**Background**

Sewer survey contractors need to see the inside of buried pipes that nobody can enter. They want a tethered pipe inspection crawler with a camera. It is lowered through a manhole, driven along the pipe and hauled back by its tether. It works in grit, grease and standing water.

**Goals**

- Work in round pipes from 200 to 900 mm bore. The crew may change its build on site, but must not open any sealed space.
- In a 900 mm pipe, bring the lens onto the pipe's axis.
- Send a 1080p picture with zoom, lit by the crawler, with a scale visible for measuring defects.
- Turn the view endlessly about the pipe's axis, and swing it at least 120 degrees each way from straight ahead.
- Travel at 10 m/min or more in every build.
- Pull with 580 N.
- Run 5 hours of ordinary inspection, also on reels that give only an enabling voltage.
- Be traceable from the street with 512 Hz receivers.

**Constraints**

- IP68, for 50 m of water.
- Mass 29.2 kg at most in the heaviest build.
- Rigid length 850 mm at most. It must pass a 600 mm round opening while hanging.
- The tether attachment holds 580 N. Any one lifting point holds 300 N upward.
- The camera's mount carries 0.5 kg of accessories besides the camera.
- It must use the contractors' existing tether: 6.5 mm across, aramid-reinforced, with one twisted pair. The pair carries data and an enabling voltage of at least 12 V, which the reel's stop button takes away. Powered reels give up to 75 V at 0.7 A.
- Volume is 150 a year. This is a premium product: reliability and field service come before unit cost, but tooling must suit the volume.

The designer's answer:

**A 200 mm pipe sets the hull, a 900 mm pipe sets everything on top**

The narrow pipe leaves no room for a lift, and the wide one needs one. So I make a slim hull that works alone, with the camera on its nose, and add wheels and a lift for larger pipes.

The hull is 47 mm wide and 120 high. The drive motors and the two main boards sit under side covers between the wheels, 140 over both. Base wheels of 127 mm bring the width to 150. In a 200 mm bore the tyres touch 55.5 mm from the middle, which puts the pipe's axis 116 above my floor datum. The nose mount is at 114.5, so the lens is within 2 mm of the axis. The covers' lower corners clear the wall by about 10 mm.

For wide pipes, a separate set of complete wheels would mean opening the bearings at every change. Instead, a spacer and a 193 mm wheel bolt outside each base wheel, giving 310 overall. Each joint has a 37 mm spigot and four M6 screws. The hub cap that seals the bearings is itself the first spigot and stays on.

A 122 mm rim under thick rubber and a spacer with 4 mm walls would make each wheel stack 0.55 kg heavier, and the crawler 31.1 kg. So the tread sits on a hollow 146 mm rim, whose drum and outer web are 3 mm thick, and the spacer's skirt, which carries nothing, is 2.5. With half the weight, 143 N, on the tread's outer edge and as much pushing sideways, the web carries 143 × (96.5 + 24) = 17,200 N mm, which is at most 6 × 17,200 / (π × 48 × 3²) = 76 MPa. Even if its 22 mm bent freely, it would lean 0.014 rad, or 1.4 mm at the tread. If only 40 mm of the drum's edge took the load, it would see 143 × (22.5 + 25) × 6 / (40 × 3²) = 113 MPa. Yield is about 276, but turning repeats these stresses, so the rim's fatigue life has to be worked out before release.

**Getting torque out without a turning shaft**

A turning shaft through the hull would put a grit-worn lip between the sewer and the battery. I use magnetic couplings: a 16-pole ring on each axle gear faces its twin in the wheel through 2.5 mm of hull wall. A worn wheel seal then floods only a wheel. At 31 rpm the field alternates at 4 Hz, so I expect little eddy drag in the aluminium.

That wall must not carry the wheel. A fixed 20 mm stainless axle passes through both hull sides. With all 286 N of weight on one axle, at the large tyres' outer tread edges, and as much pushing sideways, an end sees up to 143 N × (122 + 96.5) mm = 31.2 N m. The axle carries that moment across at 31,200 / 785 = 40 MPa, against a yield of about 205, and hands the walls forces in their own planes. Bearings and a spacer also prop the barrier's centre on the axle. Between prop and rim it is a 21 mm strip; at 0.49 MPa it sees 0.49 × 21.35² / (2 × 2.5²) = 18 MPa.

Four motors would save the gear train, but the gap between the wheel scallops is 183 mm and two 88 mm motors leave 7 mm for two bevel pairs. So each side has one 60 W, 27:1 gearmotor, a 2:1 bevel pair and a 3:1 spur train, 162:1 in all. One idler leads to the rear axle and three to the front, so both wheels turn the same way, and the crawler steers by skidding. The bevel pinion has its own two bearings, so the gearmotor gives torque only.

A side gives 0.115 × 162 × 0.66 = 12 N m continuously. The couplings slip at 9.5 N m each. On base wheels that is 4 × 9.5 / 0.0635 = 598 N briefly and 378 N continuously; on large wheels it is 394 and 249 N. Grip is the harder limit: even at the full mass, 580 N needs a friction coefficient of 580 / 286 = 2, which wet pipe will not give.

**Raising the head without tipping it**

In the 900 mm pipe the axis lies about 427 mm above the large wheels' contact level. A telescopic mast would put sliding seals in the grit and still have to fold to a lens height of 170. I choose a 280 mm arm with side links, a parallelogram that keeps the head level. It lifts the lens from 170 to 446 over 80 degrees, and reaches the axis at about 67.

Links straight below the arm's pivots, 23 mm down, would be only 23 × cos 80° = 4 mm from the arm's line at the top. Moving them 50 mm forward makes that 53 mm. The worst place is now the lowered position, at 23 mm. There, 0.13 mm of play in each upper bush and 0.18 in the lower one let the head droop about half a degree, which I accept.

I allow 4.3 kg for head, carrier, light and accessories, and 1.5 kg for arm and links: 4.3 × 9.81 × 0.28 + 1.5 × 9.81 × 0.14 = 14 N m. The 2 N m gearmotor, through a 26:1 worm at starting friction and less the seals, gives 16. The worm's 5 degree lead angle locks the arm, so there is no brake. A tolerance ring slips at 28 N m, or about 100 N against the raised head.

For small pipes the lift comes off shut: two plugs, one M6 and two M4 bolts. A cleat locates it over sealed spring contacts, so no housing is opened.

**The head**

The barrel pans on a fixed hollow spindle with a slip ring inside, so it never winds up its wires. The pod tilts in a fork, 140 degrees each way. Allowing 1 mm of seal lip pressed by 0.49 MPa at a friction of 0.3, pan needs about 0.2 N m of its 0.5. For tilt I allow 0.5 N of drag per mm of two 15 mm O-ring bores: 0.35 N m of 0.45. That is thin, and must be tested at depth. Tolerance rings protect both gearheads from knocks.

The head locks by a 49 degree bayonet turn and one set screw, on either mount. Spring pins connect it during the turn. I buy a 1080p camera with tenfold zoom. Two parallel lasers 52 mm apart give the scale, with six LEDs round the lens and ten in a separate light.

**Energy and cables**

The tether gives 75 × 0.7 = 52.5 W, while the crawler draws about 192 W with all drives at their rating. So the crawler carries a 19.2 V, 6 Ah lithium iron phosphate pack, which powered reels charge. The enabling voltage holds the main switch on, so the reel's stop button shuts the crawler down. Five hours from 115 Wh allows 23 W. I estimate 9 W for camera, beacon and boards, 6 W for dimmed lamps and 8 W for stop-and-go driving. A power-line modem puts the video on the single pair. The 512 Hz beacon sits in plastic on the tail, outside the aluminium.

Two 6 mm cables run from the tail in loops under the pivot and up the arm. I estimate an inner bend radius of 19 mm in those loops, about three cable diameters, where moving cables usually need at least 7.5. So the loops must be widened, or a cable rated for that bend found, and their flex life then needs a test. The tether's aramid is potted in a stainless anchor, whose tenon hands the pull to the tow plate. A tapered TPU boot limits the bend.

**Making 150 a year**

Casting dies would be spread over too few sets, so the housings are milled or turned from 6061-T6 and black anodised. The hull splits down its middle, because a cutter can then reach every gear pocket from the seam. One cord seals that seam. Axles, spindle and links are 316 stainless. The wheel rotors are 430, which resists rust and carries the magnets' flux. The drive's spur gears are 42CrMo4, hobbed and hardened, with ground seats in the axle gears and idlers. The seal lands of wheels and pan spindle are plunge-ground, so that no turning lead pumps water under the lips. The lift shaft swings only 80 degrees, so its lands stay as turned. Tyres are moulded onto their hubs and rims. The small guards that keep wires off the axle gears are printed in PETG.

Assembly starts with the gears in each hull half, then axles, closing the hull, and the battery from the side. Hatches, motors and boards follow, then the lift, arm and head. Then the side covers close, and the axles get their O-rings and wheels. A vacuum test follows before the tether goes on. With the large wheels off, removing a side cover reaches that side's motor and board.

**Check against the brief**

- Pipes 200 to 900 mm, lens on the axis at 900: met by geometry. The 200 mm build needs the lift removed and the head moved to the nose. Neither opens a sealed housing, as the lift's connectors are sealed and bonded contact boards shut both head mounts.
- Picture, zoom, light and scale: met by the chosen parts; picture quality over the tether is to be tested.
- View: the range is met, endless and 140 degrees each way against 120. Whether the tilt drive turns against its seals at depth is to be tested.
- Speed: met, 12.3 m/min on base wheels and 18.7 on large ones, against 10.
- Pull of 580 N: missed. The drive reaches it only briefly and on base wheels, and grip stops it sooner. No gearing cures that, as 580 N is twice the weight that the mass limit allows. More mass alone would not either, as the couplings slip at 394 N on large wheels, so before release I must ask the buyer for a lower pull.
- Tether attachment, 580 N: met at the tow plate. At its upper screws, 580 × 37 / 418 = 51 MPa, against a yield of about 276. The potting is to be pull-tested.
- Existing tether: met, as the anchor's 7 mm bore takes its 6.5 mm, the plug has two pins for its pair, and 12 V wakes the power board.
- Lifting point, 300 N: met at the tow plate's eyes, 300 × 73.5 / 418 = 53 MPa in the same section. The eye's 28 mm offset adds about 300 × 28 / (0.28 × 40 × 9²) = 9 MPa of twist in the plate's shelf. The side covers' slots for a lowering claw are to be tested.
- Five hours: not shown yet. My 23 W would empty even a new pack, with nothing left for ageing or cold, so the load must come down or the pack grow. With all lamps full it lasts 115 / 25 = 4.6 hours standing still, and at the drives' rating about 36 minutes.
- 512 Hz tracing: the frequency is met; range through soil is to be tested.
- IP68 at 50 m: to be tested. The covers' 4 mm outer faces see about 59 MPa over their 62 mm span. The 12 mm roof over the battery sags between 0.11 mm with clamped ends and 0.56 with hinged ones. A gap of 0.6 would leave little in the worst case, and a roof that bears on the pack's protection board could short it and start a fire. So that board is 3.1 mm high at most, which makes the gap 1.6; the pack's maker has to confirm that it fits, and until then it holds up any release.
- Mass: not shown yet. I estimate 31.1 − 4 × 0.55 = 28.9 kg against 29.2, thanks to the hollow rims and thin spacers. That leaves a reserve of only 1%, so all parts and wires have to be summed, and the first crawler has to be weighed and, if need be, lightened before release.
- Length: met, 749 mm to the tow plate and 767 with the tether anchor's rigid stub, against 850. Opening: met when it hangs by its tail, since 310 by 255 has a diagonal of 401, against 600.
- Accessories, 0.5 kg: met for the lift's torque, as they are included in its 14 N m. The carrier has no spare threads for them, so each needs a clamp of its own, and that joint is to be tested.
- Cost: not costed.

design.py (build123d, millimetres) builds the pieces and their assembly, and ends with product, the parts list, where each made piece names the folder of its shop programs. Part 1 of 4:

FILE: design.py
"""Tethered sewer inspection crawler: four magnetically coupled wheels, a camera lift and a pan-tilt head.

Forward is -y, and the crawler's left is +x. Wheel pieces count their z from the hull's middle plane,
arm pieces lie about the lift's pivot, and head pieces count their z forward from the carrier's face.
"""

import functools
from collections import defaultdict, namedtuple
from math import acos, asin, atan, atan2, cos, degrees, hypot, pi, radians, sin, sqrt, tan
from types import SimpleNamespace

from build123d import *


# ---- Hull
HULL_X, NOSE_Y, TAIL_Y, HULL_BOTTOM, HULL_TOP, HULL_CHAMFER = 23.5, -213, 209, 49, 169, 2
GEAR_FLOOR, BAY_FLOOR, BARRIER_X, AXLE_BOSS = 12.5, 19, 21, 17.5  # depths of the hull's pockets
BAY_BOTTOM, END_BAY_BOTTOM, BAY_TOP, HATCH_TOP = 112.5, 124, 163.7, 157
ROOF_CORNER, ROOF_GAP, COVER_MOUTH_TOP = 10, 1.6, 160.2  # the roof spans the battery bay against the water
BATTERY_X, BATTERY_Y, CELLS_TOP, BMS_X, SLEEVE_T, BATTERY_VOLTS = 31, 85.5, 152.3, 21, 0.38, 19.2
SWELL_ROOM, FOAM_T, HATCH_T, HATCH_TAB_T = 2.2, 3, 1.6, 2.5
HATCH_IN, HATCH_SCREWS = BATTERY_X + SWELL_ROOM, [(y, 106.5) for y in (-72, -48, 48, 72)]
HATCH_OUT, HATCH_END = HATCH_IN + HATCH_T, BATTERY_Y + 0.3 + HATCH_T
NOSE_Z, NOSE_SEAT_D, NOSE_BRACKET_H, NOSE_HOLE = 114.5, 61, 45, (10, -208)
NOSE_SOCKET_D, NOSE_SOCKET_T, NOSE_SCREWS = 72, 8, [(-7, 24.8), (7, 24.8)]
NOSE_PORT, NOSE_PORT_D, NOSE_LEAD_D, NOSE_POTTING_L = (-6.1, 11.8), 4, 2.6, 7.5
COVER_X, COVER_Y, COVER_TOP, COVER_SHOULDER, COVER_SCALLOP_D = 70, 117, 166, 124, 132
COVER_TOP_SCREWS, COVER_TOP_SEAT = [(-111, 160), (111, 160)], 27
COVER_LOW_SCREWS, COVER_LOW_SEAT = [(-99, 54.5), (99, 54.5)], 57
CLAW_FLOOR, CLAW_Y, CLAW_Z, CLAW_W = 49, 48, 134.75, 6.5
COVER_PORT = (42, 0)  # for the test plug or the relief valve
VAULT_X, VAULT_Y, VAULT_TOP = 50, 44, 139.5  # headroom for the modem and the charger's choke
HULL_SCREWS = [(-195, 63.5), (195, 63.5), (-196, 162), (196, 162), (-66, 60.5), (-13.5, 60.5), (52.5, 60.5),
               (-13.5, 104.5)]
HULL_DOWELS = [(-66, 104.5), (52.5, 105)]
WIRE_Y, WIRE_Z, FRONT_WAY = 98.5, 147.5, (-95.5, 145)  # wire ways to the side covers
DECK_AT, DECK_FLANGE, DECK_BODY = (10.5, -98.5), (22, 9), (17, 6.4)  # the contacts between hull and lift
DECK_FLANGE_T, DECK_T, DECK_GAP = 2, 5.3, 0.5
BATTERY_LEADS = (4, WIRE_Z - 2)
BOARD_X, BOARD_Z, BOARD_SIZE, BOARD_T = HATCH_IN + 5, 124, (160, 40), 1.6
BOARD_CORNERS = [(u, v) for u in (-75.5, 75.5) for v in (-1.5, 15.5)]
BOARD_HOLES = {"left": BOARD_CORNERS + [(0, -6.5)], "right": BOARD_CORNERS + [(24, -4.5)]}
MODEM_AT, MODEM_SIZE, MODEM_ROWS, MODEM_PINS, MODEM_PITCH = (-0.5, 0), (40, 30), 36, 6, 2
TIE_YS, TIE_MOUNT_H, HATCH_TIE = (122, 157), 3.4, (29.3, 142.5)
BRIDGE_Y, CHARGER_Y, CHARGER_RISE = -45, 40, 11
PORT_X, PORT_Z, ARM_SOCKET_Y, ARM_PLUG_L, TETHER_PLUG_L, BEACON_L = 11.5, 149, 180, 24, 27, 40
TOW_SCREWS = [(x, z) for x in (-12, 12) for z in (76, 112)]
TOW_T, TOW_R, TOW_W, TOW_Y, TOW_BOTTOM, TOW_TOP, TOW_END_R = 9, 5, 40, 301, 69.5, 130, 14
TOW_EYE_X, TOW_EYE_D = 28, 14
TOW_EYES = [(side * TOW_EYE_X, TOW_Y - TOW_END_R) for side in (1, -1)]
CAP_STUDS, CAP_STUD_L = [(-10, 94), (10, 94)], 16  # where the tail sockets' caps wait while the lift is on
ANCHOR_L, ANCHOR_W, TENON_L, TENON_W, POTTING_D, POTTING_L, TETHER_D = 28, 18, 18, 13, 12, 22, 6.5
ANCHOR_Y = TOW_Y - ANCHOR_L / 2
BOOT_D, BOOT_TIP_D, BOOT_L, BOOT_SEAT_D, BOOT_SEAT_L = 22, 8, 108, 13, 18

# ---- Wheels
TYRE_D, BASE_TYRE_D, SPACER_D, ROTOR_D, HUB_D, RIM_D = 193, 127, 125, 108, 110, 146
WIDTH, WHEELBASE, RIBS = 310, 315, 40
AXLE_Y, AXLE_Z = WHEELBASE / 2, TYRE_D / 2
HUB_FACE, STACK_PITCH, STACK_CIRCLE, STACK_SPIGOT, STACK_PLAY = 72, 42, 54, 37, 0.15  # a spigot and four M6
RIM_FACE = HUB_FACE + STACK_PITCH
HUB_CAP_D, HUB_CAP_SEAT, STACK_RISE, STACK_SEAT = 68, HUB_FACE - 3, 3, HUB_FACE + 7
MAGNET_D, MAGNET_BORE, MAGNET_T, GEAR_FACE, ROTOR_FACE = 82, 44, 5, 15.5, 24.2
AXLE_D, AXLE_MIDDLE_D, GEAR_BEARINGS, WHEEL_BEARINGS, WHEEL_BEARING_W = 20, 23, (2, 10.5), (33.5, 59), 9
GEAR_SEAT_D, GEAR_BEARING_W, ROTOR_CIRCLE, WHEEL_SEAL, GUARD_T = 31.99, 7, 54, 28, 1.2

# ---- Gear train: 27:1 gearmotor, 2:1 bevel pair and 3:1 spur train, 162:1 in all
MODULE, AXLE_TEETH, IDLER_TEETH, PINION_TEETH = 1.5, 54, 35, 18
BEVEL_MODULE, BEVEL_PINION_TEETH, BEVEL_WHEEL_TEETH = 1.25, 15, 30
IDLER_STEP, PINION_STEP = MODULE * IDLER_TEETH, MODULE * (IDLER_TEETH + PINION_TEETH) / 2
PINION_Y = IDLER_STEP
IDLER_YS = [PINION_Y + PINION_STEP] + [PINION_Y - PINION_STEP - k * IDLER_STEP for k in range(3)]
TRAIN_Z = AXLE_Z - sqrt((MODULE * (AXLE_TEETH + IDLER_TEETH) / 2) ** 2 - (AXLE_Y - IDLER_YS[0]) ** 2)
MOTOR_X, MOTOR_Y, MOTOR_D, MOTOR_L, MOTOR_CIRCLE = 44, 11, 36, 88, 28
BEVEL_SHOULDER_Y, BEVEL_BEARINGS, BEVEL_BEARING_W = 31, (14.5, 26), 5
BRACKET_SCREWS = [(y, TRAIN_Z + z) for y in (15.5, 29.5) for z in (-22, 22)]

# ---- Lift
PIVOT_Y, PIVOT_Z, LINK_Y, LINK_Z, ARM_L, LIFT_RANGE = 110, 214, 60, 191, 280, 80
HOUSING_X, HOUSING_FRONT, HOUSING_REAR, HOUSING_TOP, LID_X, LID_TOP = 38, -143, 76, 205, 28, 211
LID_SCREWS = [(x, y) for x in (-25.5, 25.5) for y in (-96, 0)] + [(0, -129.5), (0, 71)]
FRONT_BOLT, FRONT_BOLT_SEAT, NOTCH_W, CLEAT_T, NOTCH_FLOOR = (0, -138), 199.5, 12, 6, 179.5
CLEAT_SCREWS, CASE_BOLTS = [(-16, -124.5), (16, -124.5)], [(-16, 143.5), (16, 143.5)]
CASE_SCREWS = [(x, z) for x in (-29, 29) for z in (175, 186)]
CASE_DOWELS = [(-16, 176), (16, 176)]
CASE_X, CASE_R, CASE_REAR, CAP_CIRCLE, END_CAP_CIRCLE, HOUSING_CORNER = 20, 28, 150, 50, 28, 8
CASE_BORE, PIVOT_BEARING_X, SENSOR_T, SENSOR_WAY = 44, 10, 2.6, (8.5, 199)
WORM_MODULE, WORM_D, WORM_WHEEL_TEETH, WORM_WHEEL_W, WORM_L, WORM_NECK_D = 1.5, 17, 26, 12, 24, 11
WORM_Z = PIVOT_Z - (WORM_D + WORM_MODULE * WORM_WHEEL_TEETH) / 2
WORM_LEAD, WORM_ROOT_W = pi * WORM_MODULE, 1.05
WORM_SEAT_D = 8.005  # k5, for the 708 bearings
LIFT_MOTOR_Y, LIFT_MOTOR_L, LIFT_MOTOR_CIRCLE = 33, 78, 22
LIFT_MOUNT_SCREWS, LIFT_LEDGE = [(-14.2, 43), (14.2, 43)], 199
COUPLING_Y, COUPLING_L, COUPLING_SEAT = LIFT_MOTOR_Y + 8.5, 19, 2.2
COUPLING_SCREWS = [(-6.3, 3.5), (-6.3, COUPLING_L - 3.5)]
LIFT_BOARD_Y, LIFT_BOARD_Z, LIFT_BOARD_SIZE = -68, 184, (33, 44)
LIFT_BOARD_HOLES = [(-12, 0), (12, 0)]
BEVEL_KEY_L = 12  # DIN 6885 A key
HUB_HEXAGON, HUB_SEAT = 13, 24
ARM_IN, ARM_OUT, ARM_TOP, ARM_R, FOOT_R, ARM_CIRCLE = 37.65, 44, 14, 10, 27, 22
SHEET_T, SHEET_R, SHEET_FROM, SHEET_TO, SHEET_TIP, SHEET_TIP_X = 1.9, 2, 56, 272, 288, 37
ARM_SCREWS = [(-u, 3) for u in (63, 162, 265)]
HOOD_SCREWS = [(-22.5, 23.8), (-45, 22)]
PAD_SCREWS = [(x, -u) for x in (-10, 10) for u in (117, 158, 199)]
ARM_VENTS = [(-18, -255), (18, -255)]
CLIP_STATIONS, CLIP_X, CABLE_X, CABLE_D, CLIP_T = (67, 145, 223), 20, 28, 6, 0.8
CABLE_V = ARM_TOP - SHEET_T - CLIP_T - CABLE_D / 2
CABLE_LOOP = [(30, 52, 16), (42, 28, -18), (32, 0, -40), (CABLE_X, -26, -9)]  # about the pivot, clear of the foot hood's swing
LINK_IN, LINK_T, LINK_W, LINK_FOOT_D, TIE_FROM_TOP = 46.65, 6.35, 20, 26, 33

# ---- Carrier and light
CARRIER_FACE, CARRIER_BACK, CARRIER_REAR, CARRIER_TOP = -235, -206, -183, 225
CARRIER_X, CARRIER_WAIST, LUG_BOTTOM, LUG_FACE = 50, 45.5, 202, 36.5
LUG_SCREWS = [(43, 220.3), (28.6, 220.3), (28.6, 207)]
CARRIER_GLAND_X, CARRIER_GLAND_Z, CARRIER_PORT, WELL_FLOOR, LIGHT_BOLT = 13, 216, (0, 193), 179.5, (36, -193)
LIGHT_X, LIGHT_TOP, LIGHT_R, LIGHT_FACE, BEZEL_FACE = 50.5, 255.4, 16, -232, -236
LIGHT_Z, LIGHT_FLOOR = (CARRIER_TOP + LIGHT_TOP) / 2, LIGHT_FACE + 6.3
WINDOW_X, WINDOW_L, WINDOW_W, WINDOW_T = 22.3, 36, 12, 2
WINDOW_CORD, WINDOW_LAND, WINDOW_GROOVE_W, WINDOW_GROOVE_DEEP = 1.5, 2.3, 2, 1.1
BEZEL_SCREWS = [(x, LIGHT_Z + z) for x in (-30, -10, 10, 30) for z in (-11.2, 11.2)]
BEZEL_SCREWS += [(-46, LIGHT_Z), (46, LIGHT_Z)]
LIGHT_LEDS = [(-12, 3), (-6, -3), (0, 3), (6, -3), (12, 3)]

# ---- Head
HEAD_Z, FLANGE_D, FLANGE_T = 170, 54, 4
BAYONET_D, BAYONET_W, BAYONET_TURN, LOCK_R, LOCK_Z, SPIGOT_D, SPIGOT_L = 66, 10, 49, 31.5, 2.3, 40, 6
BAYONET_LIP = FLANGE_T + 0.15  # the underside of a bracket's lip
CONTACT_D, CONTACT_Z, CONTACT_RING_D, MOUNT_FLOOR, CONTACT_FLOOR = 32, -1.2, 34.4, -6.3, -6.7
PIN_BOARD_D, PIN_COUNT, PIN_PITCH, PIN_H = 22, 9, 2, 3.8  # spring pins, 4.5 high when free, with 1.4 of stroke
PIN_BOARD_SEAT, PIN_BOARD_PADS = CONTACT_Z + PIN_H + BOARD_T, (0, 4.5)
PINS = [(PIN_PITCH * (k - PIN_COUNT // 2), 0) for k in range(PIN_COUNT)]
BRACKET_W, BRACKET_T, BRACKET_SCREW, HEAD_CLAMP_H = 38, 7, (15, 41), 52.5
BARREL_D, CONE_Z, BARREL_Z, BARREL_END, BARREL_CIRCLE = 88, 11, 46, 109, 82
TILT_Z, POD_D, POD_FLAT, POD_HALF, POD_FACE, POD_LEDGE = 167, 87, 32, 38, 198, 185
CHEEK_IN, CHEEK_SPLIT, CHEEK_OUT, CHEEK_X, CHEEK_FROM, CHEEK_TO = 32.5, 40, 47.5, 34.5, 58, 199
CHEEK_BOLTS = [(-21, 68), (21, 68), (-23, 101), (23, 101)]
CHEEK_SCREWS = [(-25.5, 140), (25.5, 140), (-22.5, 183.5), (22.5, 183.5)]
GUARD_SCREWS = [(-14.5, 193.5), (14.5, 193.5)]
FORK_DOWELS, FORK_SCREWS, TILT_INDEX = [(-24, 92), (24, 92)], [(-21, 80), (21, 80)], (12, 146)
FACE_SCREWS = [(x, y) for x in (-31, 31) for y in (-25, 25)]
FRONT_WINDOW_D, LENS_D, LED_CIRCLE, LASER_X = 61, 26, 44, 26
LIGHT_LED, RING_LED = 3.5, 5
POD_MOUTH_D, PORT_FLANGE_W, PORT_FLANGE_T = 66, 4.1, 3
LASER_D, LASER_L, LASER_BACK, LASER_PADS = 6, 14, 183.5, [(LASER_X, 7.5), (-LASER_X, -7.5)]
LASERS = [(LASER_X, 0), (-LASER_X, 0)]
PAN_BEARINGS, PAN_BEARING_W, CONE_NOSE = (11.5, 34), 9, 5
PAN_GEAR_Z = PAN_BEARINGS[1] + PAN_BEARING_W
HEAD_MODULE, HEAD_PINION_TEETH, HEAD_IDLER_TEETH, HEAD_GEAR_TEETH = 0.8, 20, 30, 45
PAN_MOTOR_X = HEAD_MODULE * (HEAD_PINION_TEETH + HEAD_GEAR_TEETH) / 2
TILT_IDLERS = [TILT_Z - HEAD_MODULE * (HEAD_GEAR_TEETH + k * HEAD_IDLER_TEETH) / 2 for k in (1, 3)]
TILT_MOTOR_Z = TILT_IDLERS[1] - HEAD_MODULE * (HEAD_PINION_TEETH + HEAD_IDLER_TEETH) / 2
HEAD_MOTOR_L, HEAD_MOTOR_SCREW, STOP_R, D_BORE, D_FLAT = 45, 5.5, 14, 4.04, 1.52
HEAD_PINION_W, HEAD_PINION_HUB = 3, 1.6
PLATE_Z, PLATE_T, PLATE_SCREWS = 54, 2.28, [(-25, -14), (-25, 14), (14, -19.5), (14, 19.5)]
SPINDLE_END, SLIP_RING_L = PLATE_Z - 2.5, 21.5
MOUNT_T, MOUNT_SCREWS, RING_PADS = 8, [(23.5, 17.5), (-23.5, -17.5)], (20, -19)
POD_TIE, POD_FLOOR, CHEEK_CLIP, POD_LOOM_D = (12, TILT_Z), 23.5, (-5, 125), 3
CAMERA_SCREWS, CAMERA_SOCKET = [(x, y) for x in (-15, 15) for y in (-13, 13)], 44.5

# ---- Seals and threads
CORD_D, CORD_GROOVE_W, CORD_GROOVE_DEEP, CORD_LAND = 1.78, 2.5, 1.4, 2.8  # AS568 cord
WHEEL_LAND_D, PAN_LAND_D = 25, 30  # under the lip seals: plunge-ground to Ra 0.4
PITCH = {2: 0.4, 2.5: 0.45, 3: 0.5, 4: 0.7, 5: 0.8, 6: 1, 8: 1.25, 10: 1, 12: 1.5}
SIDES = {"left": 1, "right": -1}


# ======== Features that the pieces are built from

Bore = namedtuple("Bore", "kind d start end through")
PLANES = {"x": Plane.YZ, "y": Plane.XZ, "z": Plane.XY}
building = []


def piece(function):
    """Builds a piece once, and keeps its holes, lathe profile and teeth for the programs that make it."""
    features = SimpleNamespace(holes=[], undrilled=None, profile=None, teeth=None)

    @functools.cache
    @functools.wraps(function)
    def build():
        building.append(features)
        shape = function()
        building.pop()
        return shape

    build.features = features
    return build


def point(axis, u, v, along):
    """The point at (u, v) on the two other axes, taken in the order x, y, z."""
    return Vector({"x": (along, u, v), "y": (u, along, v), "z": (u, v, along)}[axis])


def level(axis, along):
    return PLANES[axis].offset(-along if axis == "y" else along)


def polar(circle, count, first=0, at=(0, 0)):
    turns = [radians(first + 360 * k / count) for k in range(count)]
    return [(at[0] + circle / 2 * cos(t), at[1] + circle / 2 * sin(t)) for t in turns]


def outline(*corners):
    """A polygon; a third number at a corner is its radius."""
    if sum(a[0] * b[1] - b[0] * a[1] for a, b in zip(corners, corners[1:] + corners[:1])) < 0:
        corners = corners[::-1]
    with BuildSketch() as sketch:
        Polygon(*[c[:2] for c in corners], align=None)
        for u, v, radius in (c for c in corners if len(c) == 3 and c[2]):
            fillet(sketch.vertices().sort_by_distance((u, v, 0))[0], radius)
    return sketch.sketch


def symmetric(*corners):
    """An outline from its right half, listed from the bottom up."""
    return outline(*corners, *[(-c[0], *c[1:]) for c in reversed(corners)])


def rect(u0, u1, v0, v1, radius=0):
    return outline((u0, v0, radius), (u1, v0, radius), (u1, v1, radius), (u0, v1, radius))


def disc(d, *centres):
    with BuildSketch() as sketch, Locations(*(centres or [(0, 0)])):
        Circle(d / 2)
    return sketch.sketch


def hexagon(across):
    return outline(*polar(across / cos(pi / 6), 6))


def annulus(bore, outside, at=(0, 0)):
    return disc(outside, at) - disc(bore, at)


def oval(length, width, *centres, turn=0):
    with BuildSketch() as sketch, Locations(*(centres or [(0, 0)])):
        SlotOverall(length, width, rotation=turn)
    return sketch.sketch


def rounded(face, radius):
    with BuildSketch() as sketch:
        add(face)
        fillet(sketch.vertices(), radius)
    return sketch.sketch


def grown(face, by):
    with BuildSketch() as sketch:
        add(face)
        offset(amount=by)
    return sketch.sketch


def flatted(d, half_height, radius):
    """A circle with two flats."""
    return rounded(disc(d) & rect(-d, d, -half_height, half_height), radius)


def pad(axis, face, start, end, mode=Mode.ADD):
    way = point(axis, 0, 0, end - start)
    extrude(level(axis, start) * face, amount=way.length, dir=way.normalized(), mode=mode)


def cut(axis, face, start, end):
    pad(axis, face, start, end, Mode.SUBTRACT)


def trim(axis, face):
    pad(axis, face, -300, 300, Mode.INTERSECT)


def cord_groove(axis, room, face_at, way):
    """The groove for a seal cord round a room's mouth."""
    groove = grown(room, CORD_LAND + CORD_GROOVE_W / 2) - grown(room, CORD_LAND - CORD_GROOVE_W / 2)
    cut(axis, groove, face_at, face_at + way * CORD_GROOVE_DEEP)


def turned(*corners):
    """Revolves a section of (diameter, z) corners about z; a third number is a chamfer."""
    section = []
    for k, corner in enumerate(corners):
        before, here, after = (Vector(c[0] / 2, c[1]) for c in (corners[k - 1], corner, corners[(k + 1) % len(corners)]))
        ends = [here + (n - here).normalized() * corner[2] for n in (before, after)] if corner[2:] else [here]
        section += [(p.X, p.Y) for p in ends]
    revolve(Plane.XZ * outline(*section), Axis.Z)
    if building:
        building[-1].profile = section


def sleeve(bore, outside, start, end, edge=None):
    lead = (edge,) if edge else ()
    turned((bore, start, *lead), (outside, start, *lead), (outside, end, *lead), (bore, end, *lead))


def holes(kind, axis, centres, d, start, end, through=False):
    """Holes from start to end: "drill", "flat" (flat bottom), "ream" (with a lead-in), "sink" or "tap"."""
    features, cutters = building[-1], []
    if features.undrilled is None:
        features.undrilled = Part(solids())
    for u, v in centres:
        mouth, floor = point(axis, u, v, start), point(axis, u, v, end)
        entry, depth = Plane(mouth, z_dir=floor - mouth), abs(end - start)
        features.holes.append(Bore(kind, d, tuple(mouth), tuple(floor), through))
        if kind == "sink":
            cutters.append(Solid.make_cone(d / 2, d / 2 - depth, depth, entry))
        else:
            cutters.append(Solid.make_cylinder(d / 2, depth, entry))
        if kind == "tap" and not through:
            cutters.append(Solid.make_cylinder((d - PITCH[d]) / 2, depth + 1.6 * PITCH[d], entry))
        if kind == "ream" and d < 8 and not through:
            cutters.append(Solid.make_cylinder(round(d - 0.2, 1) / 2, depth + 0.6, entry))
        if kind == "ream":
            cutters.append(Solid.make_cone(d / 2 + 0.3, d / 2 - 0.1, 0.4, entry))
    add(cutters, mode=Mode.SUBTRACT)


drill, flat, ream, sink, tap = (functools.partial(holes, kind) for kind in ("drill", "flat", "ream", "sink", "tap"))


def counterbored(axis, centres, d, head_d, start, seat, end):
    flat(axis, centres, head_d, start, seat)
    drill(axis, centres, d, seat, end, True)


def gear_outline(module, count):
    """Involute teeth of 20 degrees, thinned by 0.06 modules, with a tooth on +x."""
    pitch_r = module * count / 2
    base_r, root_r, tip_r = pitch_r * cos(radians(20)), pitch_r - 1.25 * module, pitch_r + module
    foot_r = max(base_r, root_r)

    def flank(r, tooth, side):
        roll = acos(min(base_r / r, 1))
        half = (pi / 2 - 0.06) / count + tan(radians(20)) - radians(20) - tan(roll) + roll
        turn = 2 * pi * tooth / count + side * half
        return r * cos(turn), r * sin(turn)

    edges = []
    for tooth in range(count):
        for side in (-1, 1):
            edges.append(Edge.make_three_point_arc(*[flank(r, tooth, side) for r in (foot_r, pitch_r, tip_r)]))
            if foot_r > root_r:
                edges.append(Edge.make_line(flank(root_r, tooth, side), flank(foot_r, tooth, side)))
        edges.append(Edge.make_line(flank(tip_r, tooth, -1), flank(tip_r, tooth, 1)))
        edges.append(Edge.make_line(flank(root_r, tooth, 1), flank(root_r, tooth + 1, -1)))
    return Face(Wire(edges))


def tip_d(module, count):
    return module * (count + 2)


def teeth(module, count, start, end):
    """Cuts the teeth into a turned blank."""
    building[-1].teeth = {"module": module, "teeth": count, "from": start, "to": end}
    cut("z", Face(Wire.make_circle(tip_d(module, count) / 2 + 1), [gear_outline(module, count).outer_wire()]), start, end)


# ======== Hull

AXLES = [(-AXLE_Y, AXLE_Z), (AXLE_Y, AXLE_Z)]


def hull_room():
    """All that lies inside the seal between the hull's halves."""
    end, bottom = AXLE_Y + 42.3, AXLE_Z - 42.3
    return outline((-end, bottom, 42.3), (end, bottom, 42.3), (end, BAY_TOP, 28), (-end, BAY_TOP, 28))


def battery_room(top, corner=5):
    return symmetric((BATTERY_Y + 0.3, BAY_BOTTOM, 5), (BATTERY_Y + 0.3, top, corner))


def on_nose(*centres):
    return [(x, NOSE_Z + z) for x, z in centres]


def deck_flange():
    return oval(*DECK_FLANGE, turn=90)


def deck_seat(face_at, way, sunk=0):
    """The stepped slot in which one half of the lift's connector is bonded."""
    for (length, width), depth in ((DECK_FLANGE, DECK_FLANGE_T), (DECK_BODY, DECK_T + 0.5)):
        cut("z", oval(length + 0.1, width + 0.1, DECK_AT, turn=90), face_at, face_at + way * (sunk + depth))


def hull_half(side):
    wall = side * HULL_X
    with BuildPart() as part:
        pad("x", outline((NOSE_Y, 69, 6), (NOSE_Y + 20, HULL_BOTTOM, 6), (TAIL_Y - 20, HULL_BOTTOM, 6),
                         (TAIL_Y, 69, 6), (TAIL_Y, HULL_TOP, 6), (NOSE_Y + 12, HULL_TOP, 6), (NOSE_Y, 162, 4)), 0, wall)
        chamfer(part.faces().sort_by(Axis.X)[-1 if side > 0 else 0].edges(), HULL_CHAMFER)
        cut("y", disc(NOSE_SOCKET_D, (0, NOSE_Z)), NOSE_Y, NOSE_Y + NOSE_SOCKET_T)
        # Gear pockets, end bays and battery bay
        for y in IDLER_YS:
            cut("x", disc(tip_d(MODULE, IDLER_TEETH) + 1.7, (y, TRAIN_Z)), 0, side * GEAR_FLOOR)
        cut("x", disc(tip_d(MODULE, PINION_TEETH) + 3, (PINION_Y, TRAIN_Z)), 0, side * GEAR_FLOOR)
        end = AXLE_Y + 40
        bays = symmetric((end, END_BAY_BOTTOM, 4), (end, BAY_TOP, 28), (BATTERY_Y + 3, BAY_TOP, 5), (BATTERY_Y - 6, HATCH_TOP))
        bosses = rect(-131, -105.5, 154, 180, 5) + rect(105.5, 150, 154, 180, 5)
        cut("x", bays, 0, side * GEAR_FLOOR)
        cut("x", grown(grown(bays - bosses, -3.5), 3.5), 0, side * BAY_FLOOR)
        cut("x", battery_room(HATCH_TOP, ROOF_CORNER), 0, wall)
        # The wall that is left behind each axle gear is the magnetic coupling's barrier
        for axle in AXLES:
            cut("x", disc(tip_d(MODULE, AXLE_TEETH) + 1.2, axle), 0, side * BARRIER_X)
        pad("x", disc(MAGNET_BORE - 1.5, *AXLES), side * (AXLE_BOSS + 0.7), side * BARRIER_X)
        pad("x", disc(AXLE_D + 3.6, *AXLES), side * AXLE_BOSS, side * BARRIER_X)
        if side > 0:
            cord_groove("x", hull_room(), 0, 1)
            deck_seat(HULL_TOP, -1, DECK_GAP)
            tap("x", HULL_SCREWS, 4, 0, 12.5)
        else:
            cut("x", oval(36, 12, (WIRE_Y - 12, WIRE_Z)), 0, wall)  # the battery slides in from here with its leads
            cut("y", annulus(5, 9.2, *on_nose(NOSE_PORT)), NOSE_Y, NOSE_Y + NOSE_SOCKET_T + 1.15)  # O-ring 5 x 1.5
            drill("y", on_nose(NOSE_PORT), NOSE_PORT_D, NOSE_Y + NOSE_SOCKET_T, 3 - end, True)
            counterbored("x", HULL_SCREWS, 4.5, 7.6, wall, -19, 0)
        ream("x", HULL_DOWELS, 3.98 if side > 0 else 4.03, 0, side * 7)
        ream("x", AXLES, AXLE_D + 0.02, side * AXLE_BOSS, wall, True)
        ream("x", AXLES, AXLE_D + 2.4, wall, side * (HULL_X - 2.1))  # O-ring 20 x 1.5
        tap("x", [(y, TRAIN_Z) for y in IDLER_YS], 6, side * GEAR_FLOOR, side * (GEAR_FLOOR + 7.5))
        ream("x", [(PINION_Y, TRAIN_Z)], 21.99, wall, side * (HULL_X - 6))  # seat of a 6900 bearing
        drill("x", [(PINION_Y, TRAIN_Z)], 18, side * (HULL_X - 6), side * GEAR_FLOOR, True)
        tap("x", HATCH_SCREWS, 3, wall, side * (HULL_X - 6.5))
        tap("x", BRACKET_SCREWS + COVER_TOP_SCREWS + COVER_LOW_SCREWS, 4, wall, side * (HULL_X - 7.7))
        drill("x", [FRONT_WAY] + [(WIRE_Y, WIRE_Z)] * (side > 0), 12, wall, side * BAY_FLOOR, True)
        tap("y", on_nose(*[(side * BRACKET_SCREW[0], way * BRACKET_SCREW[1]) for way in (-1, 1)]), 4, NOSE_Y, NOSE_Y + 7.5)
        tap("y", [p for p in on_nose(*NOSE_SCREWS) if p[0] * side > 0], 3, NOSE_Y + NOSE_SOCKET_T, NOSE_Y + NOSE_SOCKET_T + 5)
        flat("z", [(side * NOSE_HOLE[0], NOSE_HOLE[1])], 3, HULL_TOP - 2, HULL_TOP - 8)
        tap("y", [p for p in TOW_SCREWS if p[0] * side > 0], 4, TAIL_Y, TAIL_Y - 8.1)
        tap("y", [(side * PORT_X, PORT_Z)], 12, TAIL_Y, TAIL_Y - 17, True)  # M12 x 1.5 port
        tap("z", [(side * PORT_X, ARM_SOCKET_Y)], 10, HULL_TOP, HULL_TOP - 9.5, True)  # M10 x 1 port
        tap("z", [p for p in CLEAT_SCREWS + CASE_BOLTS if p[0] * side > 0], 4, HULL_TOP, HULL_TOP - 9.5)
    return part.part


@piece
def make_hull_left():
    return hull_half(1)


@piece
def make_hull_right():
    return hull_half(-1)


def cover_room(bottom=55, top=156):
    return rounded(rect(-COVER_Y - 20, COVER_Y + 20, bottom, top) - disc(COVER_SCALLOP_D + 12, *AXLES), 7.5)


def cover_mouth():
    """All that lies inside a side cover's seal."""
    plan = symmetric((COVER_Y + 20, 55), (COVER_Y + 20, 146), (BATTERY_Y + 2.5, COVER_MOUTH_TOP))
    return rounded(plan - disc(COVER_SCALLOP_D + 12, *AXLES), 7.5)


@piece
def make_side_cover():
    """Closes one side's motor and board; a lowering claw hooks under the roofs of the two slots in its slope."""
    with BuildPart() as part:
        plan = rect(-COVER_Y, COVER_Y, HULL_BOTTOM, COVER_TOP) - disc(COVER_SCALLOP_D, *AXLES)
        pad("x", rounded(plan, 2.5), HULL_X, COVER_X)
        ridge = COVER_X - (COVER_TOP - COVER_SHOULDER)
        trim("y", outline((0, 39), (COVER_X - 20, 39), (COVER_X, 59, 5), (COVER_X, COVER_SHOULDER, 6),
                          (ridge - 10, COVER_TOP + 10), (0, COVER_TOP + 10)))
        for end in (-1, 1):
            cut("x", oval(2 * (COVER_Y - CLAW_Y), CLAW_W, (end * COVER_Y, CLAW_Z)), CLAW_FLOOR, COVER_X)
        for floor, bottom, top in ((HATCH_OUT + 0.4, 55, 154.6), (44.6, 55, 145), (55, 55, 128.5), (66, 60, 122)):
            cut("x", cover_room(bottom, top), HULL_X, floor)
        cut("x", rect(-VAULT_Y, VAULT_Y, 55, VAULT_TOP, 7.5), HULL_X, VAULT_X)
        cord_groove("x", cover_mouth(), HULL_X, 1)
        counterbored("x", COVER_TOP_SCREWS, 4.5, 7.6, 39, COVER_TOP_SEAT, HULL_X)
        counterbored("x", COVER_LOW_SCREWS, 4.5, 7.6, COVER_X, COVER_LOW_SEAT, HULL_X)
        tap("z", [COVER_PORT], 10, HULL_BOTTOM, 55, True)  # M10 x 1 port
    return part.part


def bracket(height):
    """One half of a bayonet, above its centre: the head's lug turns in under the curved lip, and a set screw locks it."""
    half, (screw_x, screw_y) = BRACKET_W / 2, BRACKET_SCREW
    with BuildPart() as part:
        pad("z", symmetric((half, 25.5), (half, height, 2.5)) - disc(NOSE_SEAT_D), 0, BRACKET_T)
        cut("z", disc(BAYONET_D + 0.4), 0, BAYONET_LIP)
        cut("x", outline((height - 3, BRACKET_T), (height + 1, BRACKET_T), (height + 1, BRACKET_T - 3)), -half, half)
        for side in (-1, 1):
            cut("z", rect(side * (screw_x - 4.3), side * (half + 5), screw_y - 8, height + 5, 3), 4, BRACKET_T)
        drill("z", [(-screw_x, screw_y), (screw_x, screw_y)], 4.3, 4, 0, True)
        drill("z", [(-7, 38), (7, 38)], 4, BRACKET_T, 0, True)
        if height > NOSE_BRACKET_H:
            drill("y", [(0, LOCK_Z)], 3.2, height, NOSE_BRACKET_H)
        tap("y", [(0, LOCK_Z)], 3, NOSE_BRACKET_H, BAYONET_D / 2, True)
    return part.part


@piece
def make_nose_bracket():
    return bracket(NOSE_BRACKET_H)


@piece
def make_head_clamp():
    return bracket(HEAD_CLAMP_H)


def spigot_bore(frame):
    """The sealing bore of a head mount, with a 20 degree lead-in for the greased O-ring and a seat for the contact ring."""
    r, lead, seat = SPIGOT_D / 2, 1.5, CONTACT_RING_D / 2 + 0.05
    section = outline((0, 0), (r + lead * tan(radians(20)), 0), (r, -lead), (r, MOUNT_FLOOR), (seat, MOUNT_FLOOR),
                      (seat, CONTACT_FLOOR), (0, CONTACT_FLOOR))
    add(frame * revolve(Plane.XZ * section, Axis.Z, mode=Mode.PRIVATE), mode=Mode.SUBTRACT)


def spigot():
    """The corners of the spigot that goes into a head mount, with its groove for an O-ring 37.5 x 1.5."""
    bore, fit, groove = CONTACT_RING_D + 0.6, SPIGOT_D - 0.08, SPIGOT_D - 2.4
    return [(bore, 0), (bore, -SPIGOT_L, 0.5), (fit, -SPIGOT_L, 0.3), (fit, -4.75), (groove, -4.75), (groove, -2.6), (fit, -2.6),
            (fit, 0)]


def lock_notch():
    cut("z", rect(-2.2, 2.2, LOCK_R, BAYONET_D, 0.9), 0, FLANGE_T)


@piece
def make_nose_socket():
    """Takes the head for small pipes; it bridges the hull's seam, so the spigot seals in a whole bore."""
    with BuildPart() as part:
        pad("z", disc(NOSE_SOCKET_D - 0.1) & rect(HULL_CHAMFER / 2 - HULL_X, HULL_X - HULL_CHAMFER / 2, -50, 50), -NOSE_SOCKET_T, 0)
        spigot_bore(Location())
        drill("z", [NOSE_PORT], NOSE_PORT_D, -NOSE_SOCKET_T, CONTACT_FLOOR, True)
        counterbored("z", NOSE_SCREWS, 3.2, 6, 0, -4, -NOSE_SOCKET_T)
    return part.part


@piece
def make_contact_ring():
    """Bonded into a head mount; with the contact board bonded into it, the mount is tight while the head is off."""
    seat, ledge, bore = CONTACT_D + 0.1, CONTACT_Z - BOARD_T, CONTACT_D - 1.4
    with BuildPart() as part:
        turned((bore, CONTACT_FLOOR), (CONTACT_RING_D, CONTACT_FLOOR), (CONTACT_RING_D, CONTACT_Z, 0.3), (seat, CONTACT_Z, 0.3),
               (seat, ledge), (bore, ledge))
    return part.part


@piece
def make_nose_blank():
    """Shuts the head mount that is not in use."""
    with BuildPart() as part:
        turned((0, 0), *spigot(), (BAYONET_D, 0), (BAYONET_D, FLANGE_T, 0.3), (0, FLANGE_T))
        trim("z", rect(HULL_CHAMFER / 2 - HULL_X, HULL_X - HULL_CHAMFER / 2, -50, 50))
        lock_notch()
    return part.part


@piece
def make_tow_plate():
    """Takes the tether's pull in its middle. Its two lifting eyes stand aside, so that a hook or a bridle clears the tether."""
    inner, under, half, ear = TAIL_Y + TOW_T, TOW_TOP - TOW_T, TOW_W / 2, TOW_EYE_X + TOW_END_R
    shoulder = TOW_Y - 22
    with BuildPart() as part:
        pad("x", outline((TAIL_Y, TOW_BOTTOM), (inner, TOW_BOTTOM), (inner, under, TOW_R), (TOW_Y, under), (TOW_Y, TOW_TOP),
                         (TAIL_Y, TOW_TOP, 2)), -ear, ear)
        trim("z", symmetric((half, TAIL_Y), (half, shoulder + half - ear, TOW_END_R), (ear, shoulder, TOW_END_R), (ear, TOW_Y, TOW_END_R)))
        cut("z", oval(TENON_L, TENON_W, (0, ANCHOR_Y), turn=90), TOW_TOP, under)
        drill("y", TOW_SCREWS, 4.5, TAIL_Y, inner, True)
        tap("y", CAP_STUDS, 10, TAIL_Y, inner, True)  # M10 x 1
        drill("z", TOW_EYES, TOW_EYE_D, TOW_TOP, under, True)
    return part.part


@piece
def make_tether_anchor():
    """Stays on the tether, whose aramid is fanned out and potted in its cup. Its tenon hands the pull to the tow plate."""
    front, half, end = TOW_Y - ANCHOR_L, ANCHOR_W / 2, TOW_Y + BOOT_SEAT_L
    with BuildPart() as part:
        pad("y", rect(-half, half, TOW_TOP, PORT_Z) + disc(ANCHOR_W, (0, PORT_Z)), front, TOW_Y)
        pad("y", disc(BOOT_SEAT_D - 0.1, (0, PORT_Z)), TOW_Y, end)
        pad("z", oval(TENON_L - 0.1, TENON_W - 0.1, (0, ANCHOR_Y), turn=90), TOW_TOP, TOW_TOP - TOW_T + 0.5)
        counterbored("y", [(0, PORT_Z)], TETHER_D + 0.5, POTTING_D, front, front + POTTING_L, end)
        sink("y", [(0, PORT_Z)], TETHER_D + 2, end, end - 1)
        tap("z", [(0, ANCHOR_Y)], 8, TOW_TOP - TOW_T + 0.5, TOW_TOP + 7.5)
    return part.part


@piece
def make_tether_boot():
    """Bend relief, 95 Shore A, bonded on the anchor: pulled sideways, the tether keeps a radius of 44 at 290 N and of 31 at 580 N."""
    with BuildPart() as part:
        turned((BOOT_SEAT_D + 0.35, 0, 0.5), (BOOT_D, 0, 1.5), (BOOT_D, BOOT_SEAT_L + 6), (BOOT_TIP_D, BOOT_L), (TETHER_D, BOOT_L),
               (TETHER_D, BOOT_SEAT_L), (BOOT_SEAT_D, BOOT_SEAT_L))
    return part.part


@piece
def make_battery_hatch():
    """Holds the pack with room to swell, carries a board, and leads its heat to the hull. Its z counts from the middle plane."""
    room, standoffs = battery_room(CELLS_TOP + 0.3), sorted({(u, BOARD_Z + v) for hand in SIDES for u, v in BOARD_HOLES[hand]})
    sill = BAY_BOTTOM - HATCH_T
    with BuildPart() as part:
        pad("z", grown(room, HATCH_T), HULL_X, HATCH_OUT)
        pad("z", symmetric((42, sill, 5), (42, 101.5, 4), (77, 101.5, 4), (HATCH_END, sill + 4, 4), (HATCH_END, 125)),
            HULL_X, HULL_X + HATCH_TAB_T)
        cut("z", room, HULL_X, HATCH_IN)
        drill("z", HATCH_SCREWS, 3.4, HULL_X, HULL_X + HATCH_TAB_T, True)
        drill("z", standoffs, 4.2, HATCH_IN, HATCH_OUT, True)  # for M3 self-clinching standoffs
    return part.part


@piece
def make_battery_pad():
    with BuildPart() as part:
        pad("z", rect(-80, 80, -17, 17, 4), 0, FOAM_T)
    return part.part


# ======== Wheel drives

@piece
def make_axle():
    """Stands still in both walls of the hull, which so take a wheel's moment as two forces in their own planes."""
    end, middle = WHEEL_BEARINGS[1] + WHEEL_BEARING_W - 0.2, GEAR_BEARINGS[0]
    with BuildPart() as part:
        turned((0, -end), (AXLE_D, -end, 1), (AXLE_D, -middle), (AXLE_MIDDLE_D, -middle, 0.3), (AXLE_MIDDLE_D, middle, 0.3),
               (AXLE_D, middle), (AXLE_D, end, 1), (0, end))
        for side in (-1, 1):
            tap("z", [(0, 0)], 6, side * end, side * (end - 12.3))
    return part.part


@piece
def make_axle_collar():
    """Drawn against the hull by the wheel's screw; the wheel's lip seal runs on its ground land."""
    bore, rebate, flange = AXLE_D + 0.04, HULL_X + 1.55, WHEEL_SEAL - 0.8  # O-ring 32 x 2, which the water presses inward
    with BuildPart() as part:
        turned((bore, HULL_X, 0.3), (32.2, HULL_X), (32.2, rebate), (41, rebate, 0.3), (41, flange, 0.3), (WHEEL_LAND_D, flange),
               (WHEEL_LAND_D, WHEEL_BEARINGS[0], 0.5), (bore, WHEEL_BEARINGS[0], 0.3))
    return part.part


@piece
def make_axle_gear():
    """Back iron of the coupling's inner magnet ring. The rib between its two 6804 bearings takes the magnets' pull and push."""
    outside, seat, (inner, outer) = tip_d(MODULE, AXLE_TEETH), GEAR_SEAT_D, GEAR_BEARINGS
    with BuildPart() as part:
        turned((seat, inner, 0.4), (39, inner, 0.3), (39, 7, 1), (outside, 7), (outside, GEAR_FACE), (MAGNET_BORE - 0.1, GEAR_FACE),
               (MAGNET_BORE - 0.1, AXLE_BOSS, 0.3), (seat, AXLE_BOSS, 0.4), (seat, outer), (29, outer),
               (29, inner + GEAR_BEARING_W), (seat, inner + GEAR_BEARING_W))
        teeth(MODULE, AXLE_TEETH, 7, GEAR_FACE)
    return part.part


@piece
def make_gear_spacer():
    """Between the inner rings of an axle gear's bearings, which prop the hull's barrier on the axle's middle."""
    with BuildPart() as part:
        sleeve(AXLE_D + 0.2, AXLE_D + 3.6, GEAR_BEARINGS[0] + GEAR_BEARING_W, GEAR_BEARINGS[1])
    return part.part


@piece
def make_gear_guard():
    """Two, back to back on an axle's middle, roof its gears off from the wires; their ends stand on the bay's floor."""
    inside, floor = tip_d(MODULE, AXLE_TEETH) + 2.4, END_BAY_BOTTOM - AXLE_Z + 0.1
    outside, above = inside + 2 * GUARD_T, rect(-34.2, 34.2, floor, 50)
    with BuildPart() as part:
        web = (disc(outside) & above) + symmetric((15, 0), (30, floor)) + disc(30)
        pad("z", web - disc(AXLE_MIDDLE_D + 0.3), 0, GUARD_T)
        pad("z", annulus(inside, outside) & above, 0, BAY_FLOOR - 0.2)
    return part.part


@piece
def make_idler():
    outside = tip_d(MODULE, IDLER_TEETH)
    with BuildPart() as part:
        turned((10, 4.4, 0.3), (16, 4.4), (16, 5.5), (outside, 5.5), (outside, 12), (16, 12), (16, 12.4), (10, 12.4, 0.3))
        teeth(MODULE, IDLER_TEETH, 5.5, 12)
    return part.part


@piece
def make_pinion_shaft():
    outside = tip_d(MODULE, PINION_TEETH)
    with BuildPart() as part:
        turned((0, 4), (outside, 4), (outside, 12), (13, 12, 1), (13, HULL_X - 6), (10, HULL_X - 6), (10, 57, 0.3), (8, 57),
               (8, 63, 0.5), (0, 63))
        cut("x", oval(BEVEL_KEY_L, 2.98, (0, 30), turn=90), 3.2, 6)  # seat of a 3 x 3 key
        teeth(MODULE, PINION_TEETH, 4, 12)
    return part.part


@piece
def make_bevel_spacer():
    """Keeps the bevel wheel from sliding into tight mesh."""
    with BuildPart() as part:
        sleeve(10.1, 11.9, 36.8, 57, 0.2)
    return part.part


@piece
def make_pinion_spacer():
    """Between the outer rings of the bevel pinion's bearings; it hands the pinion's thrust on to the bracket's shoulder."""
    with BuildPart() as part:
        sleeve(18.5, 20.9, BEVEL_BEARINGS[0] + BEVEL_BEARING_W, BEVEL_BEARINGS[1], 0.2)
    return part.part


@piece
def make_pinion_sleeve():
    """Between the inner rings of the same bearings, so that the pinion is pressed in without a load on their balls."""
    with BuildPart() as part:
        sleeve(12.1, 14.5, BEVEL_BEARINGS[0] + BEVEL_BEARING_W, BEVEL_BEARINGS[1], 0.2)
    return part.part

@piece
def make_motor_bracket():
    """Holds the gearmotor, the bevel pinion's two bearings and the cross shaft's outer one; its z counts from their axes.

    The mesh's 320 N (500 at peak) put 550 N (860) on the nearer 6801, of 1920 N dynamic and 1040 static. The gearmotor gives torque only.
    """
    with BuildPart() as part:
        pad("x", rect(MOTOR_Y, 34, -26.2, 26.2, 2.5) - disc(41, (PINION_Y, 0)), HULL_X, 29)  # the foot passes the bevel wheel
        pad("x", rect(MOTOR_Y, BEVEL_SHOULDER_Y, -15, 15), HULL_X, 64.5)
        pad("x", rect(MOTOR_Y, PINION_Y, -15, 15) + disc(30, (PINION_Y, 0)), 57, 64.5)
        drill("x", [(y, z - TRAIN_Z) for y, z in BRACKET_SCREWS], 4.3, HULL_X, 29, True)
        ream("x", [(PINION_Y, 0)], 18.99, 57, 63)  # seat of a 698 bearing
        drill("x", [(PINION_Y, 0)], 15, 64.5, 63, True)
        ream("y", [(MOTOR_X, 0)], 22.4, MOTOR_Y, MOTOR_Y + 2.2)  # the gearmotor centres itself in the pinion
        ream("y", [(MOTOR_X, 0)], 20.99, BEVEL_SHOULDER_Y, BEVEL_BEARINGS[0])  # seat of two 6801 bearings
        drill("y", [(MOTOR_X, 0)], 18.5, BEVEL_BEARINGS[0], MOTOR_Y + 2.2, True)
        drill("y", polar(MOTOR_CIRCLE, 4, 45, (MOTOR_X, 0)), 3.4, MOTOR_Y, BEVEL_SHOULDER_Y, True)
    return part.part


@piece
def make_wheel_rotor():
    """Back iron of the coupling's outer magnet ring; its rim shows beside the hull."""
    seat = ROTOR_FACE + MAGNET_T
    with BuildPart() as part:
        turned((MAGNET_D + 0.1, ROTOR_FACE, 0.3), (ROTOR_D, ROTOR_FACE, 0.3), (ROTOR_D, 26.2), (87.9, 26.2), (87.9, 33.2, 0.5),
               (42.5, 33.2), (42.5, seat), (MAGNET_D + 0.1, seat))
        drill("z", polar(ROTOR_CIRCLE, 4, 45), 4.3, seat, 33.2, True)
        sink("z", polar(ROTOR_CIRCLE, 4, 45), 9.36, seat, seat + 2.6)
    return part.part


@piece
def make_base_hub():
    (inner, outer), seat, nose = WHEEL_BEARINGS, STACK_SPIGOT - 0.01, WHEEL_SEAL - 0.2  # for two 6904 bearings
    with BuildPart() as part:
        turned((88, 26.2, 0.4), (HUB_D, 26.2, 0.4), (HUB_D, 54), (82, HUB_FACE), (HUB_CAP_D + 0.1, HUB_FACE, 0.3),
               (HUB_CAP_D + 0.1, HUB_CAP_SEAT), (seat, HUB_CAP_SEAT, 0.5), (seat, outer), (33, outer),
               (33, inner + WHEEL_BEARING_W), (seat, inner + WHEEL_BEARING_W), (seat, nose, 0.5), (42.2, nose), (42.2, 33.2), (88, 33.2))
        cut("z", annulus(63, 87), 33.2, 58)
        cut("z", annulus(40, 44.2), HUB_CAP_SEAT, HUB_CAP_SEAT - 1.15)  # O-ring 40 x 1.5
        tap("z", polar(ROTOR_CIRCLE, 4, 45), 4, 33.2, 41)
        tap("z", polar(STACK_CIRCLE, 4, 45), 4, HUB_CAP_SEAT, HUB_CAP_SEAT - 8.5)
        tap("z", polar(STACK_CIRCLE, 4), 6, HUB_CAP_SEAT, HUB_CAP_SEAT - 12)
    return part.part


@piece
def make_hub_cap():
    """Seals a base wheel's bearings in every build; its dome is the spigot for a spacer or a large wheel."""
    crown, fit = HUB_FACE + STACK_RISE, STACK_SPIGOT - STACK_PLAY
    with BuildPart() as part:
        turned((0, crown - 1.2), (28, crown - 1.2), (28, HUB_CAP_SEAT, 0.3), (HUB_CAP_D, HUB_CAP_SEAT, 0.5), (HUB_CAP_D, HUB_FACE, 0.3),
               (fit, HUB_FACE), (fit, crown, 0.5), (0, crown))
        drill("z", polar(STACK_CIRCLE, 4), 6.6, HUB_FACE, HUB_CAP_SEAT, True)
        drill("z", polar(STACK_CIRCLE, 4, 45), 4.3, HUB_FACE, HUB_CAP_SEAT, True)
        sink("z", polar(STACK_CIRCLE, 4, 45), 9.36, HUB_FACE, HUB_FACE - 2.6)
    return part.part


def tread(groove, width):
    """Cuts the cross grooves that leave the ribs."""
    cutter = extrude(Plane.XZ * groove, amount=width / 2, both=True, mode=Mode.PRIVATE)
    with PolarLocations(0, RIBS):
        add(cutter, mode=Mode.SUBTRACT)


@piece
def make_base_tyre():
    r, seat = BASE_TYRE_D / 2, HUB_D / 2
    with BuildPart() as part:
        section = outline((seat, 28.5), (r - 4, 28.5), (r, 34.5, 8), (r, 55.5), (47, HUB_FACE), (41, HUB_FACE), (seat, 54))
        revolve(Plane.XZ * section, Axis.Z)
        tread(outline((r - 2.5, 25), (r + 5, 25), (r + 5, 74), (42.5, 74), (r - 2.5, 54.5)), 3.4)
    return part.part


@piece
def make_wheel_spacer():
    """Nests over the base wheel's shoulder and repeats its face one pitch further out."""
    fit, crown, floor = STACK_SPIGOT - STACK_PLAY, RIM_FACE + STACK_RISE, HUB_FACE + STACK_RISE + 0.5
    with BuildPart() as part:
        turned((SPACER_D - 2, 58), (SPACER_D, 58), (SPACER_D, 96), (89, RIM_FACE), (fit, RIM_FACE), (fit, crown, 0.5),
               (30, crown, 0.5), (30, STACK_SEAT), (0, STACK_SEAT), (0, floor), (STACK_SPIGOT, floor),
               (STACK_SPIGOT, HUB_FACE, 0.5), (69, HUB_FACE), (69, 109.5), (91, 109.5), (120, 95), (120, 59.5))
        counterbored("z", polar(STACK_CIRCLE, 4), 6.6, 11, RIM_FACE, STACK_SEAT, HUB_FACE)
        tap("z", polar(STACK_CIRCLE, 4, 45), 6, RIM_FACE, RIM_FACE - 12.5)
    return part.part


RIM_RIB = [(RIM_D, 132), (152, 132), (152, 136), (RIM_D, 136)]  # keys the rubber


@piece
def make_wheel_rim():
    lip = WIDTH / 2 - 1
    with BuildPart() as part:
        turned((96, RIM_FACE + 2), (RIM_D, RIM_FACE + 2), *RIM_RIB, (RIM_D, lip), (RIM_D - 6, lip, 1),
               (RIM_D - 6, RIM_FACE + 5, 3), (STACK_SPIGOT, RIM_FACE + 5, 0.5), (STACK_SPIGOT, RIM_FACE, 0.5), (92, RIM_FACE))
        drill("z", polar(STACK_CIRCLE, 4, 45), 6.6, RIM_FACE, RIM_FACE + 5, True)
    return part.part


@piece
def make_large_tyre():
    r, seat, face = TYRE_D / 2, RIM_D / 2, WIDTH / 2
    with BuildPart() as part:
        section = outline((seat, RIM_FACE + 2), (r, RIM_FACE + 2, 2.5), (r, 141.5, 4),
                          (r - 13, face, 4), (seat + 1, face), (seat, face - 1), *[(d / 2, z) for d, z in reversed(RIM_RIB)])
        revolve(Plane.XZ * section, Axis.Z)
        tread(outline((r - 4, 110), (r + 5, 110), (r + 5, face + 2), (r - 22, face + 2), (r - 4, 139.5)), 4.8)
    return part.part


@piece
def make_bearing_spacer():
    with BuildPart() as part:
        sleeve(AXLE_D + 0.2, AXLE_D + 4, WHEEL_BEARINGS[0] + WHEEL_BEARING_W, WHEEL_BEARINGS[1], 0.3)
    return part.part


# ======== Lift

def housing_room():
    return rect(-18, 18, -114, 62, 5)


def housing_profile():
    """The top housing and its lid from the side, with their sloping front."""
    return outline((HOUSING_FRONT, HULL_TOP), (HOUSING_REAR, HULL_TOP), (HOUSING_REAR, LID_TOP),
                   (HOUSING_FRONT + 12, LID_TOP), (HOUSING_FRONT, 182))


def front_notch():
    return oval(2 * NOTCH_W, NOTCH_W, (0, FRONT_BOLT[1] - NOTCH_W / 2), turn=90)


def cleat_plan():
    (x, y), half = CLEAT_SCREWS[1], NOTCH_W / 2 - 0.1
    return symmetric((half, FRONT_BOLT[1] - half, 4), (half, y - 6, 3.5), (x + 5.5, y - 6, 3.5), (x + 5.5, y + 6, 3.5))


@piece
def make_deck_cleat():
    """Stays on the hull, across its seam; it locates the top housing over the contacts and takes the front bolt."""
    top = HULL_TOP + CLEAT_T
    with BuildPart() as part:
        pad("z", cleat_plan(), HULL_TOP, top)
        tap("z", [FRONT_BOLT], 6, top, HULL_TOP, True)
        drill("z", CLEAT_SCREWS, 4.3, top, HULL_TOP, True)
        sink("z", CLEAT_SCREWS, 9.36, top, top - 2.6)
    return part.part


@piece
def make_top_housing():
    posts = [(x, LIFT_BOARD_Y + y) for x, y in LIFT_BOARD_HOLES]
    with BuildPart() as part:
        pad("y", symmetric((HOUSING_X, HULL_TOP), (HOUSING_X, 194), (LID_X + 1, 202, 3.5), (LID_X + 1, HOUSING_TOP)),
            HOUSING_FRONT, HOUSING_REAR)
        trim("x", housing_profile())
        trim("z", symmetric((HOUSING_X - HOUSING_CORNER, HOUSING_FRONT), (HOUSING_X, HOUSING_FRONT + HOUSING_CORNER),
                            (HOUSING_X, HOUSING_REAR)))
        cut("z", front_notch(), NOTCH_FLOOR, HOUSING_TOP)
        cut("z", grown(cleat_plan(), 0.1) + front_notch(), HULL_TOP, HULL_TOP + CLEAT_T)
        # Rooms for board, motor and coupling
        cut("z", housing_room(), HOUSING_TOP, LIFT_LEDGE)
        cut("z", rect(-18, 18, -114, LIFT_MOTOR_Y + 5, 5), HOUSING_TOP, LIFT_BOARD_Z)
        cut("z", rect(-18, 18, LIFT_BOARD_Y + 4, LIFT_MOTOR_Y + 5, 5), HOUSING_TOP, WORM_Z - 14.4)
        cut("z", rect(-18, 18, -114, LIFT_BOARD_Y - 4, 5), HOUSING_TOP, HULL_TOP + DECK_T)
        cut("z", rect(-11, 11, 20, 62, 5), HOUSING_TOP, WORM_Z - 10.5)
        cord_groove("z", housing_room(), HOUSING_TOP, -1)
        deck_seat(HULL_TOP, 1)
        groove = grown(deck_flange(), WINDOW_LAND + WINDOW_GROOVE_W / 2) - grown(deck_flange(), WINDOW_LAND - WINDOW_GROOVE_W / 2)
        cut("z", Pos(*DECK_AT) * groove, HULL_TOP, HULL_TOP + WINDOW_GROOVE_DEEP)  # O-ring 20 x 1.5
        cut("y", annulus(13, 17.2, (0, WORM_Z)), HOUSING_REAR, HOUSING_REAR - 1.15)  # O-ring 13 x 1.5
        cut("y", annulus(5, 9.2, SENSOR_WAY), HOUSING_REAR, HOUSING_REAR - 1.15)  # O-ring 5 x 1.5
        drill("y", [(0, WORM_Z)], 9, HOUSING_REAR, 62, True)
        drill("y", [SENSOR_WAY], 3.5, HOUSING_REAR, 58, True)
        tap("z", LID_SCREWS, 3, HOUSING_TOP, HOUSING_TOP - 6.5)
        tap("z", LIFT_MOUNT_SCREWS, 3, LIFT_LEDGE, LIFT_LEDGE - 6)
        tap("z", posts, 3, LIFT_BOARD_Z, LIFT_BOARD_Z - 6)
        drill("z", [FRONT_BOLT], 6.4, HULL_TOP + CLEAT_T, NOTCH_FLOOR, True)
        tap("y", CASE_SCREWS, 4, HOUSING_REAR, HOUSING_REAR - 7.5)
        ream("y", CASE_DOWELS, 3.98, HOUSING_REAR, HOUSING_REAR - 7)
        for side in (-1, 1):
            tap("x", [(LINK_Y, LINK_Z)], 8, side * HOUSING_X, side * (HOUSING_X - 15.5))
            drill("x", [(-72, 183)], 4, side * HOUSING_X, side * (HOUSING_X - 5))
    return part.part


@piece
def make_top_lid():
    with BuildPart() as part:
        pad("y", symmetric((LID_X, HOUSING_TOP), (LID_X, LID_TOP - 1.5), (LID_X - 1.5, LID_TOP)), HOUSING_FRONT, HOUSING_REAR)
        trim("x", housing_profile())
        cut("z", front_notch(), HOUSING_TOP, LID_TOP)
        for x, y in LID_SCREWS[:4]:
            cut("z", oval(13, 7, (x + (3 if x > 0 else -3), y)), LID_TOP, LID_TOP - 3.2)
        drill("z", LID_SCREWS[:4], 3.2, LID_TOP - 3.2, HOUSING_TOP, True)
        counterbored("z", LID_SCREWS[4:], 3.2, 6.2, LID_TOP, LID_TOP - 3.2, HOUSING_TOP)
    return part.part
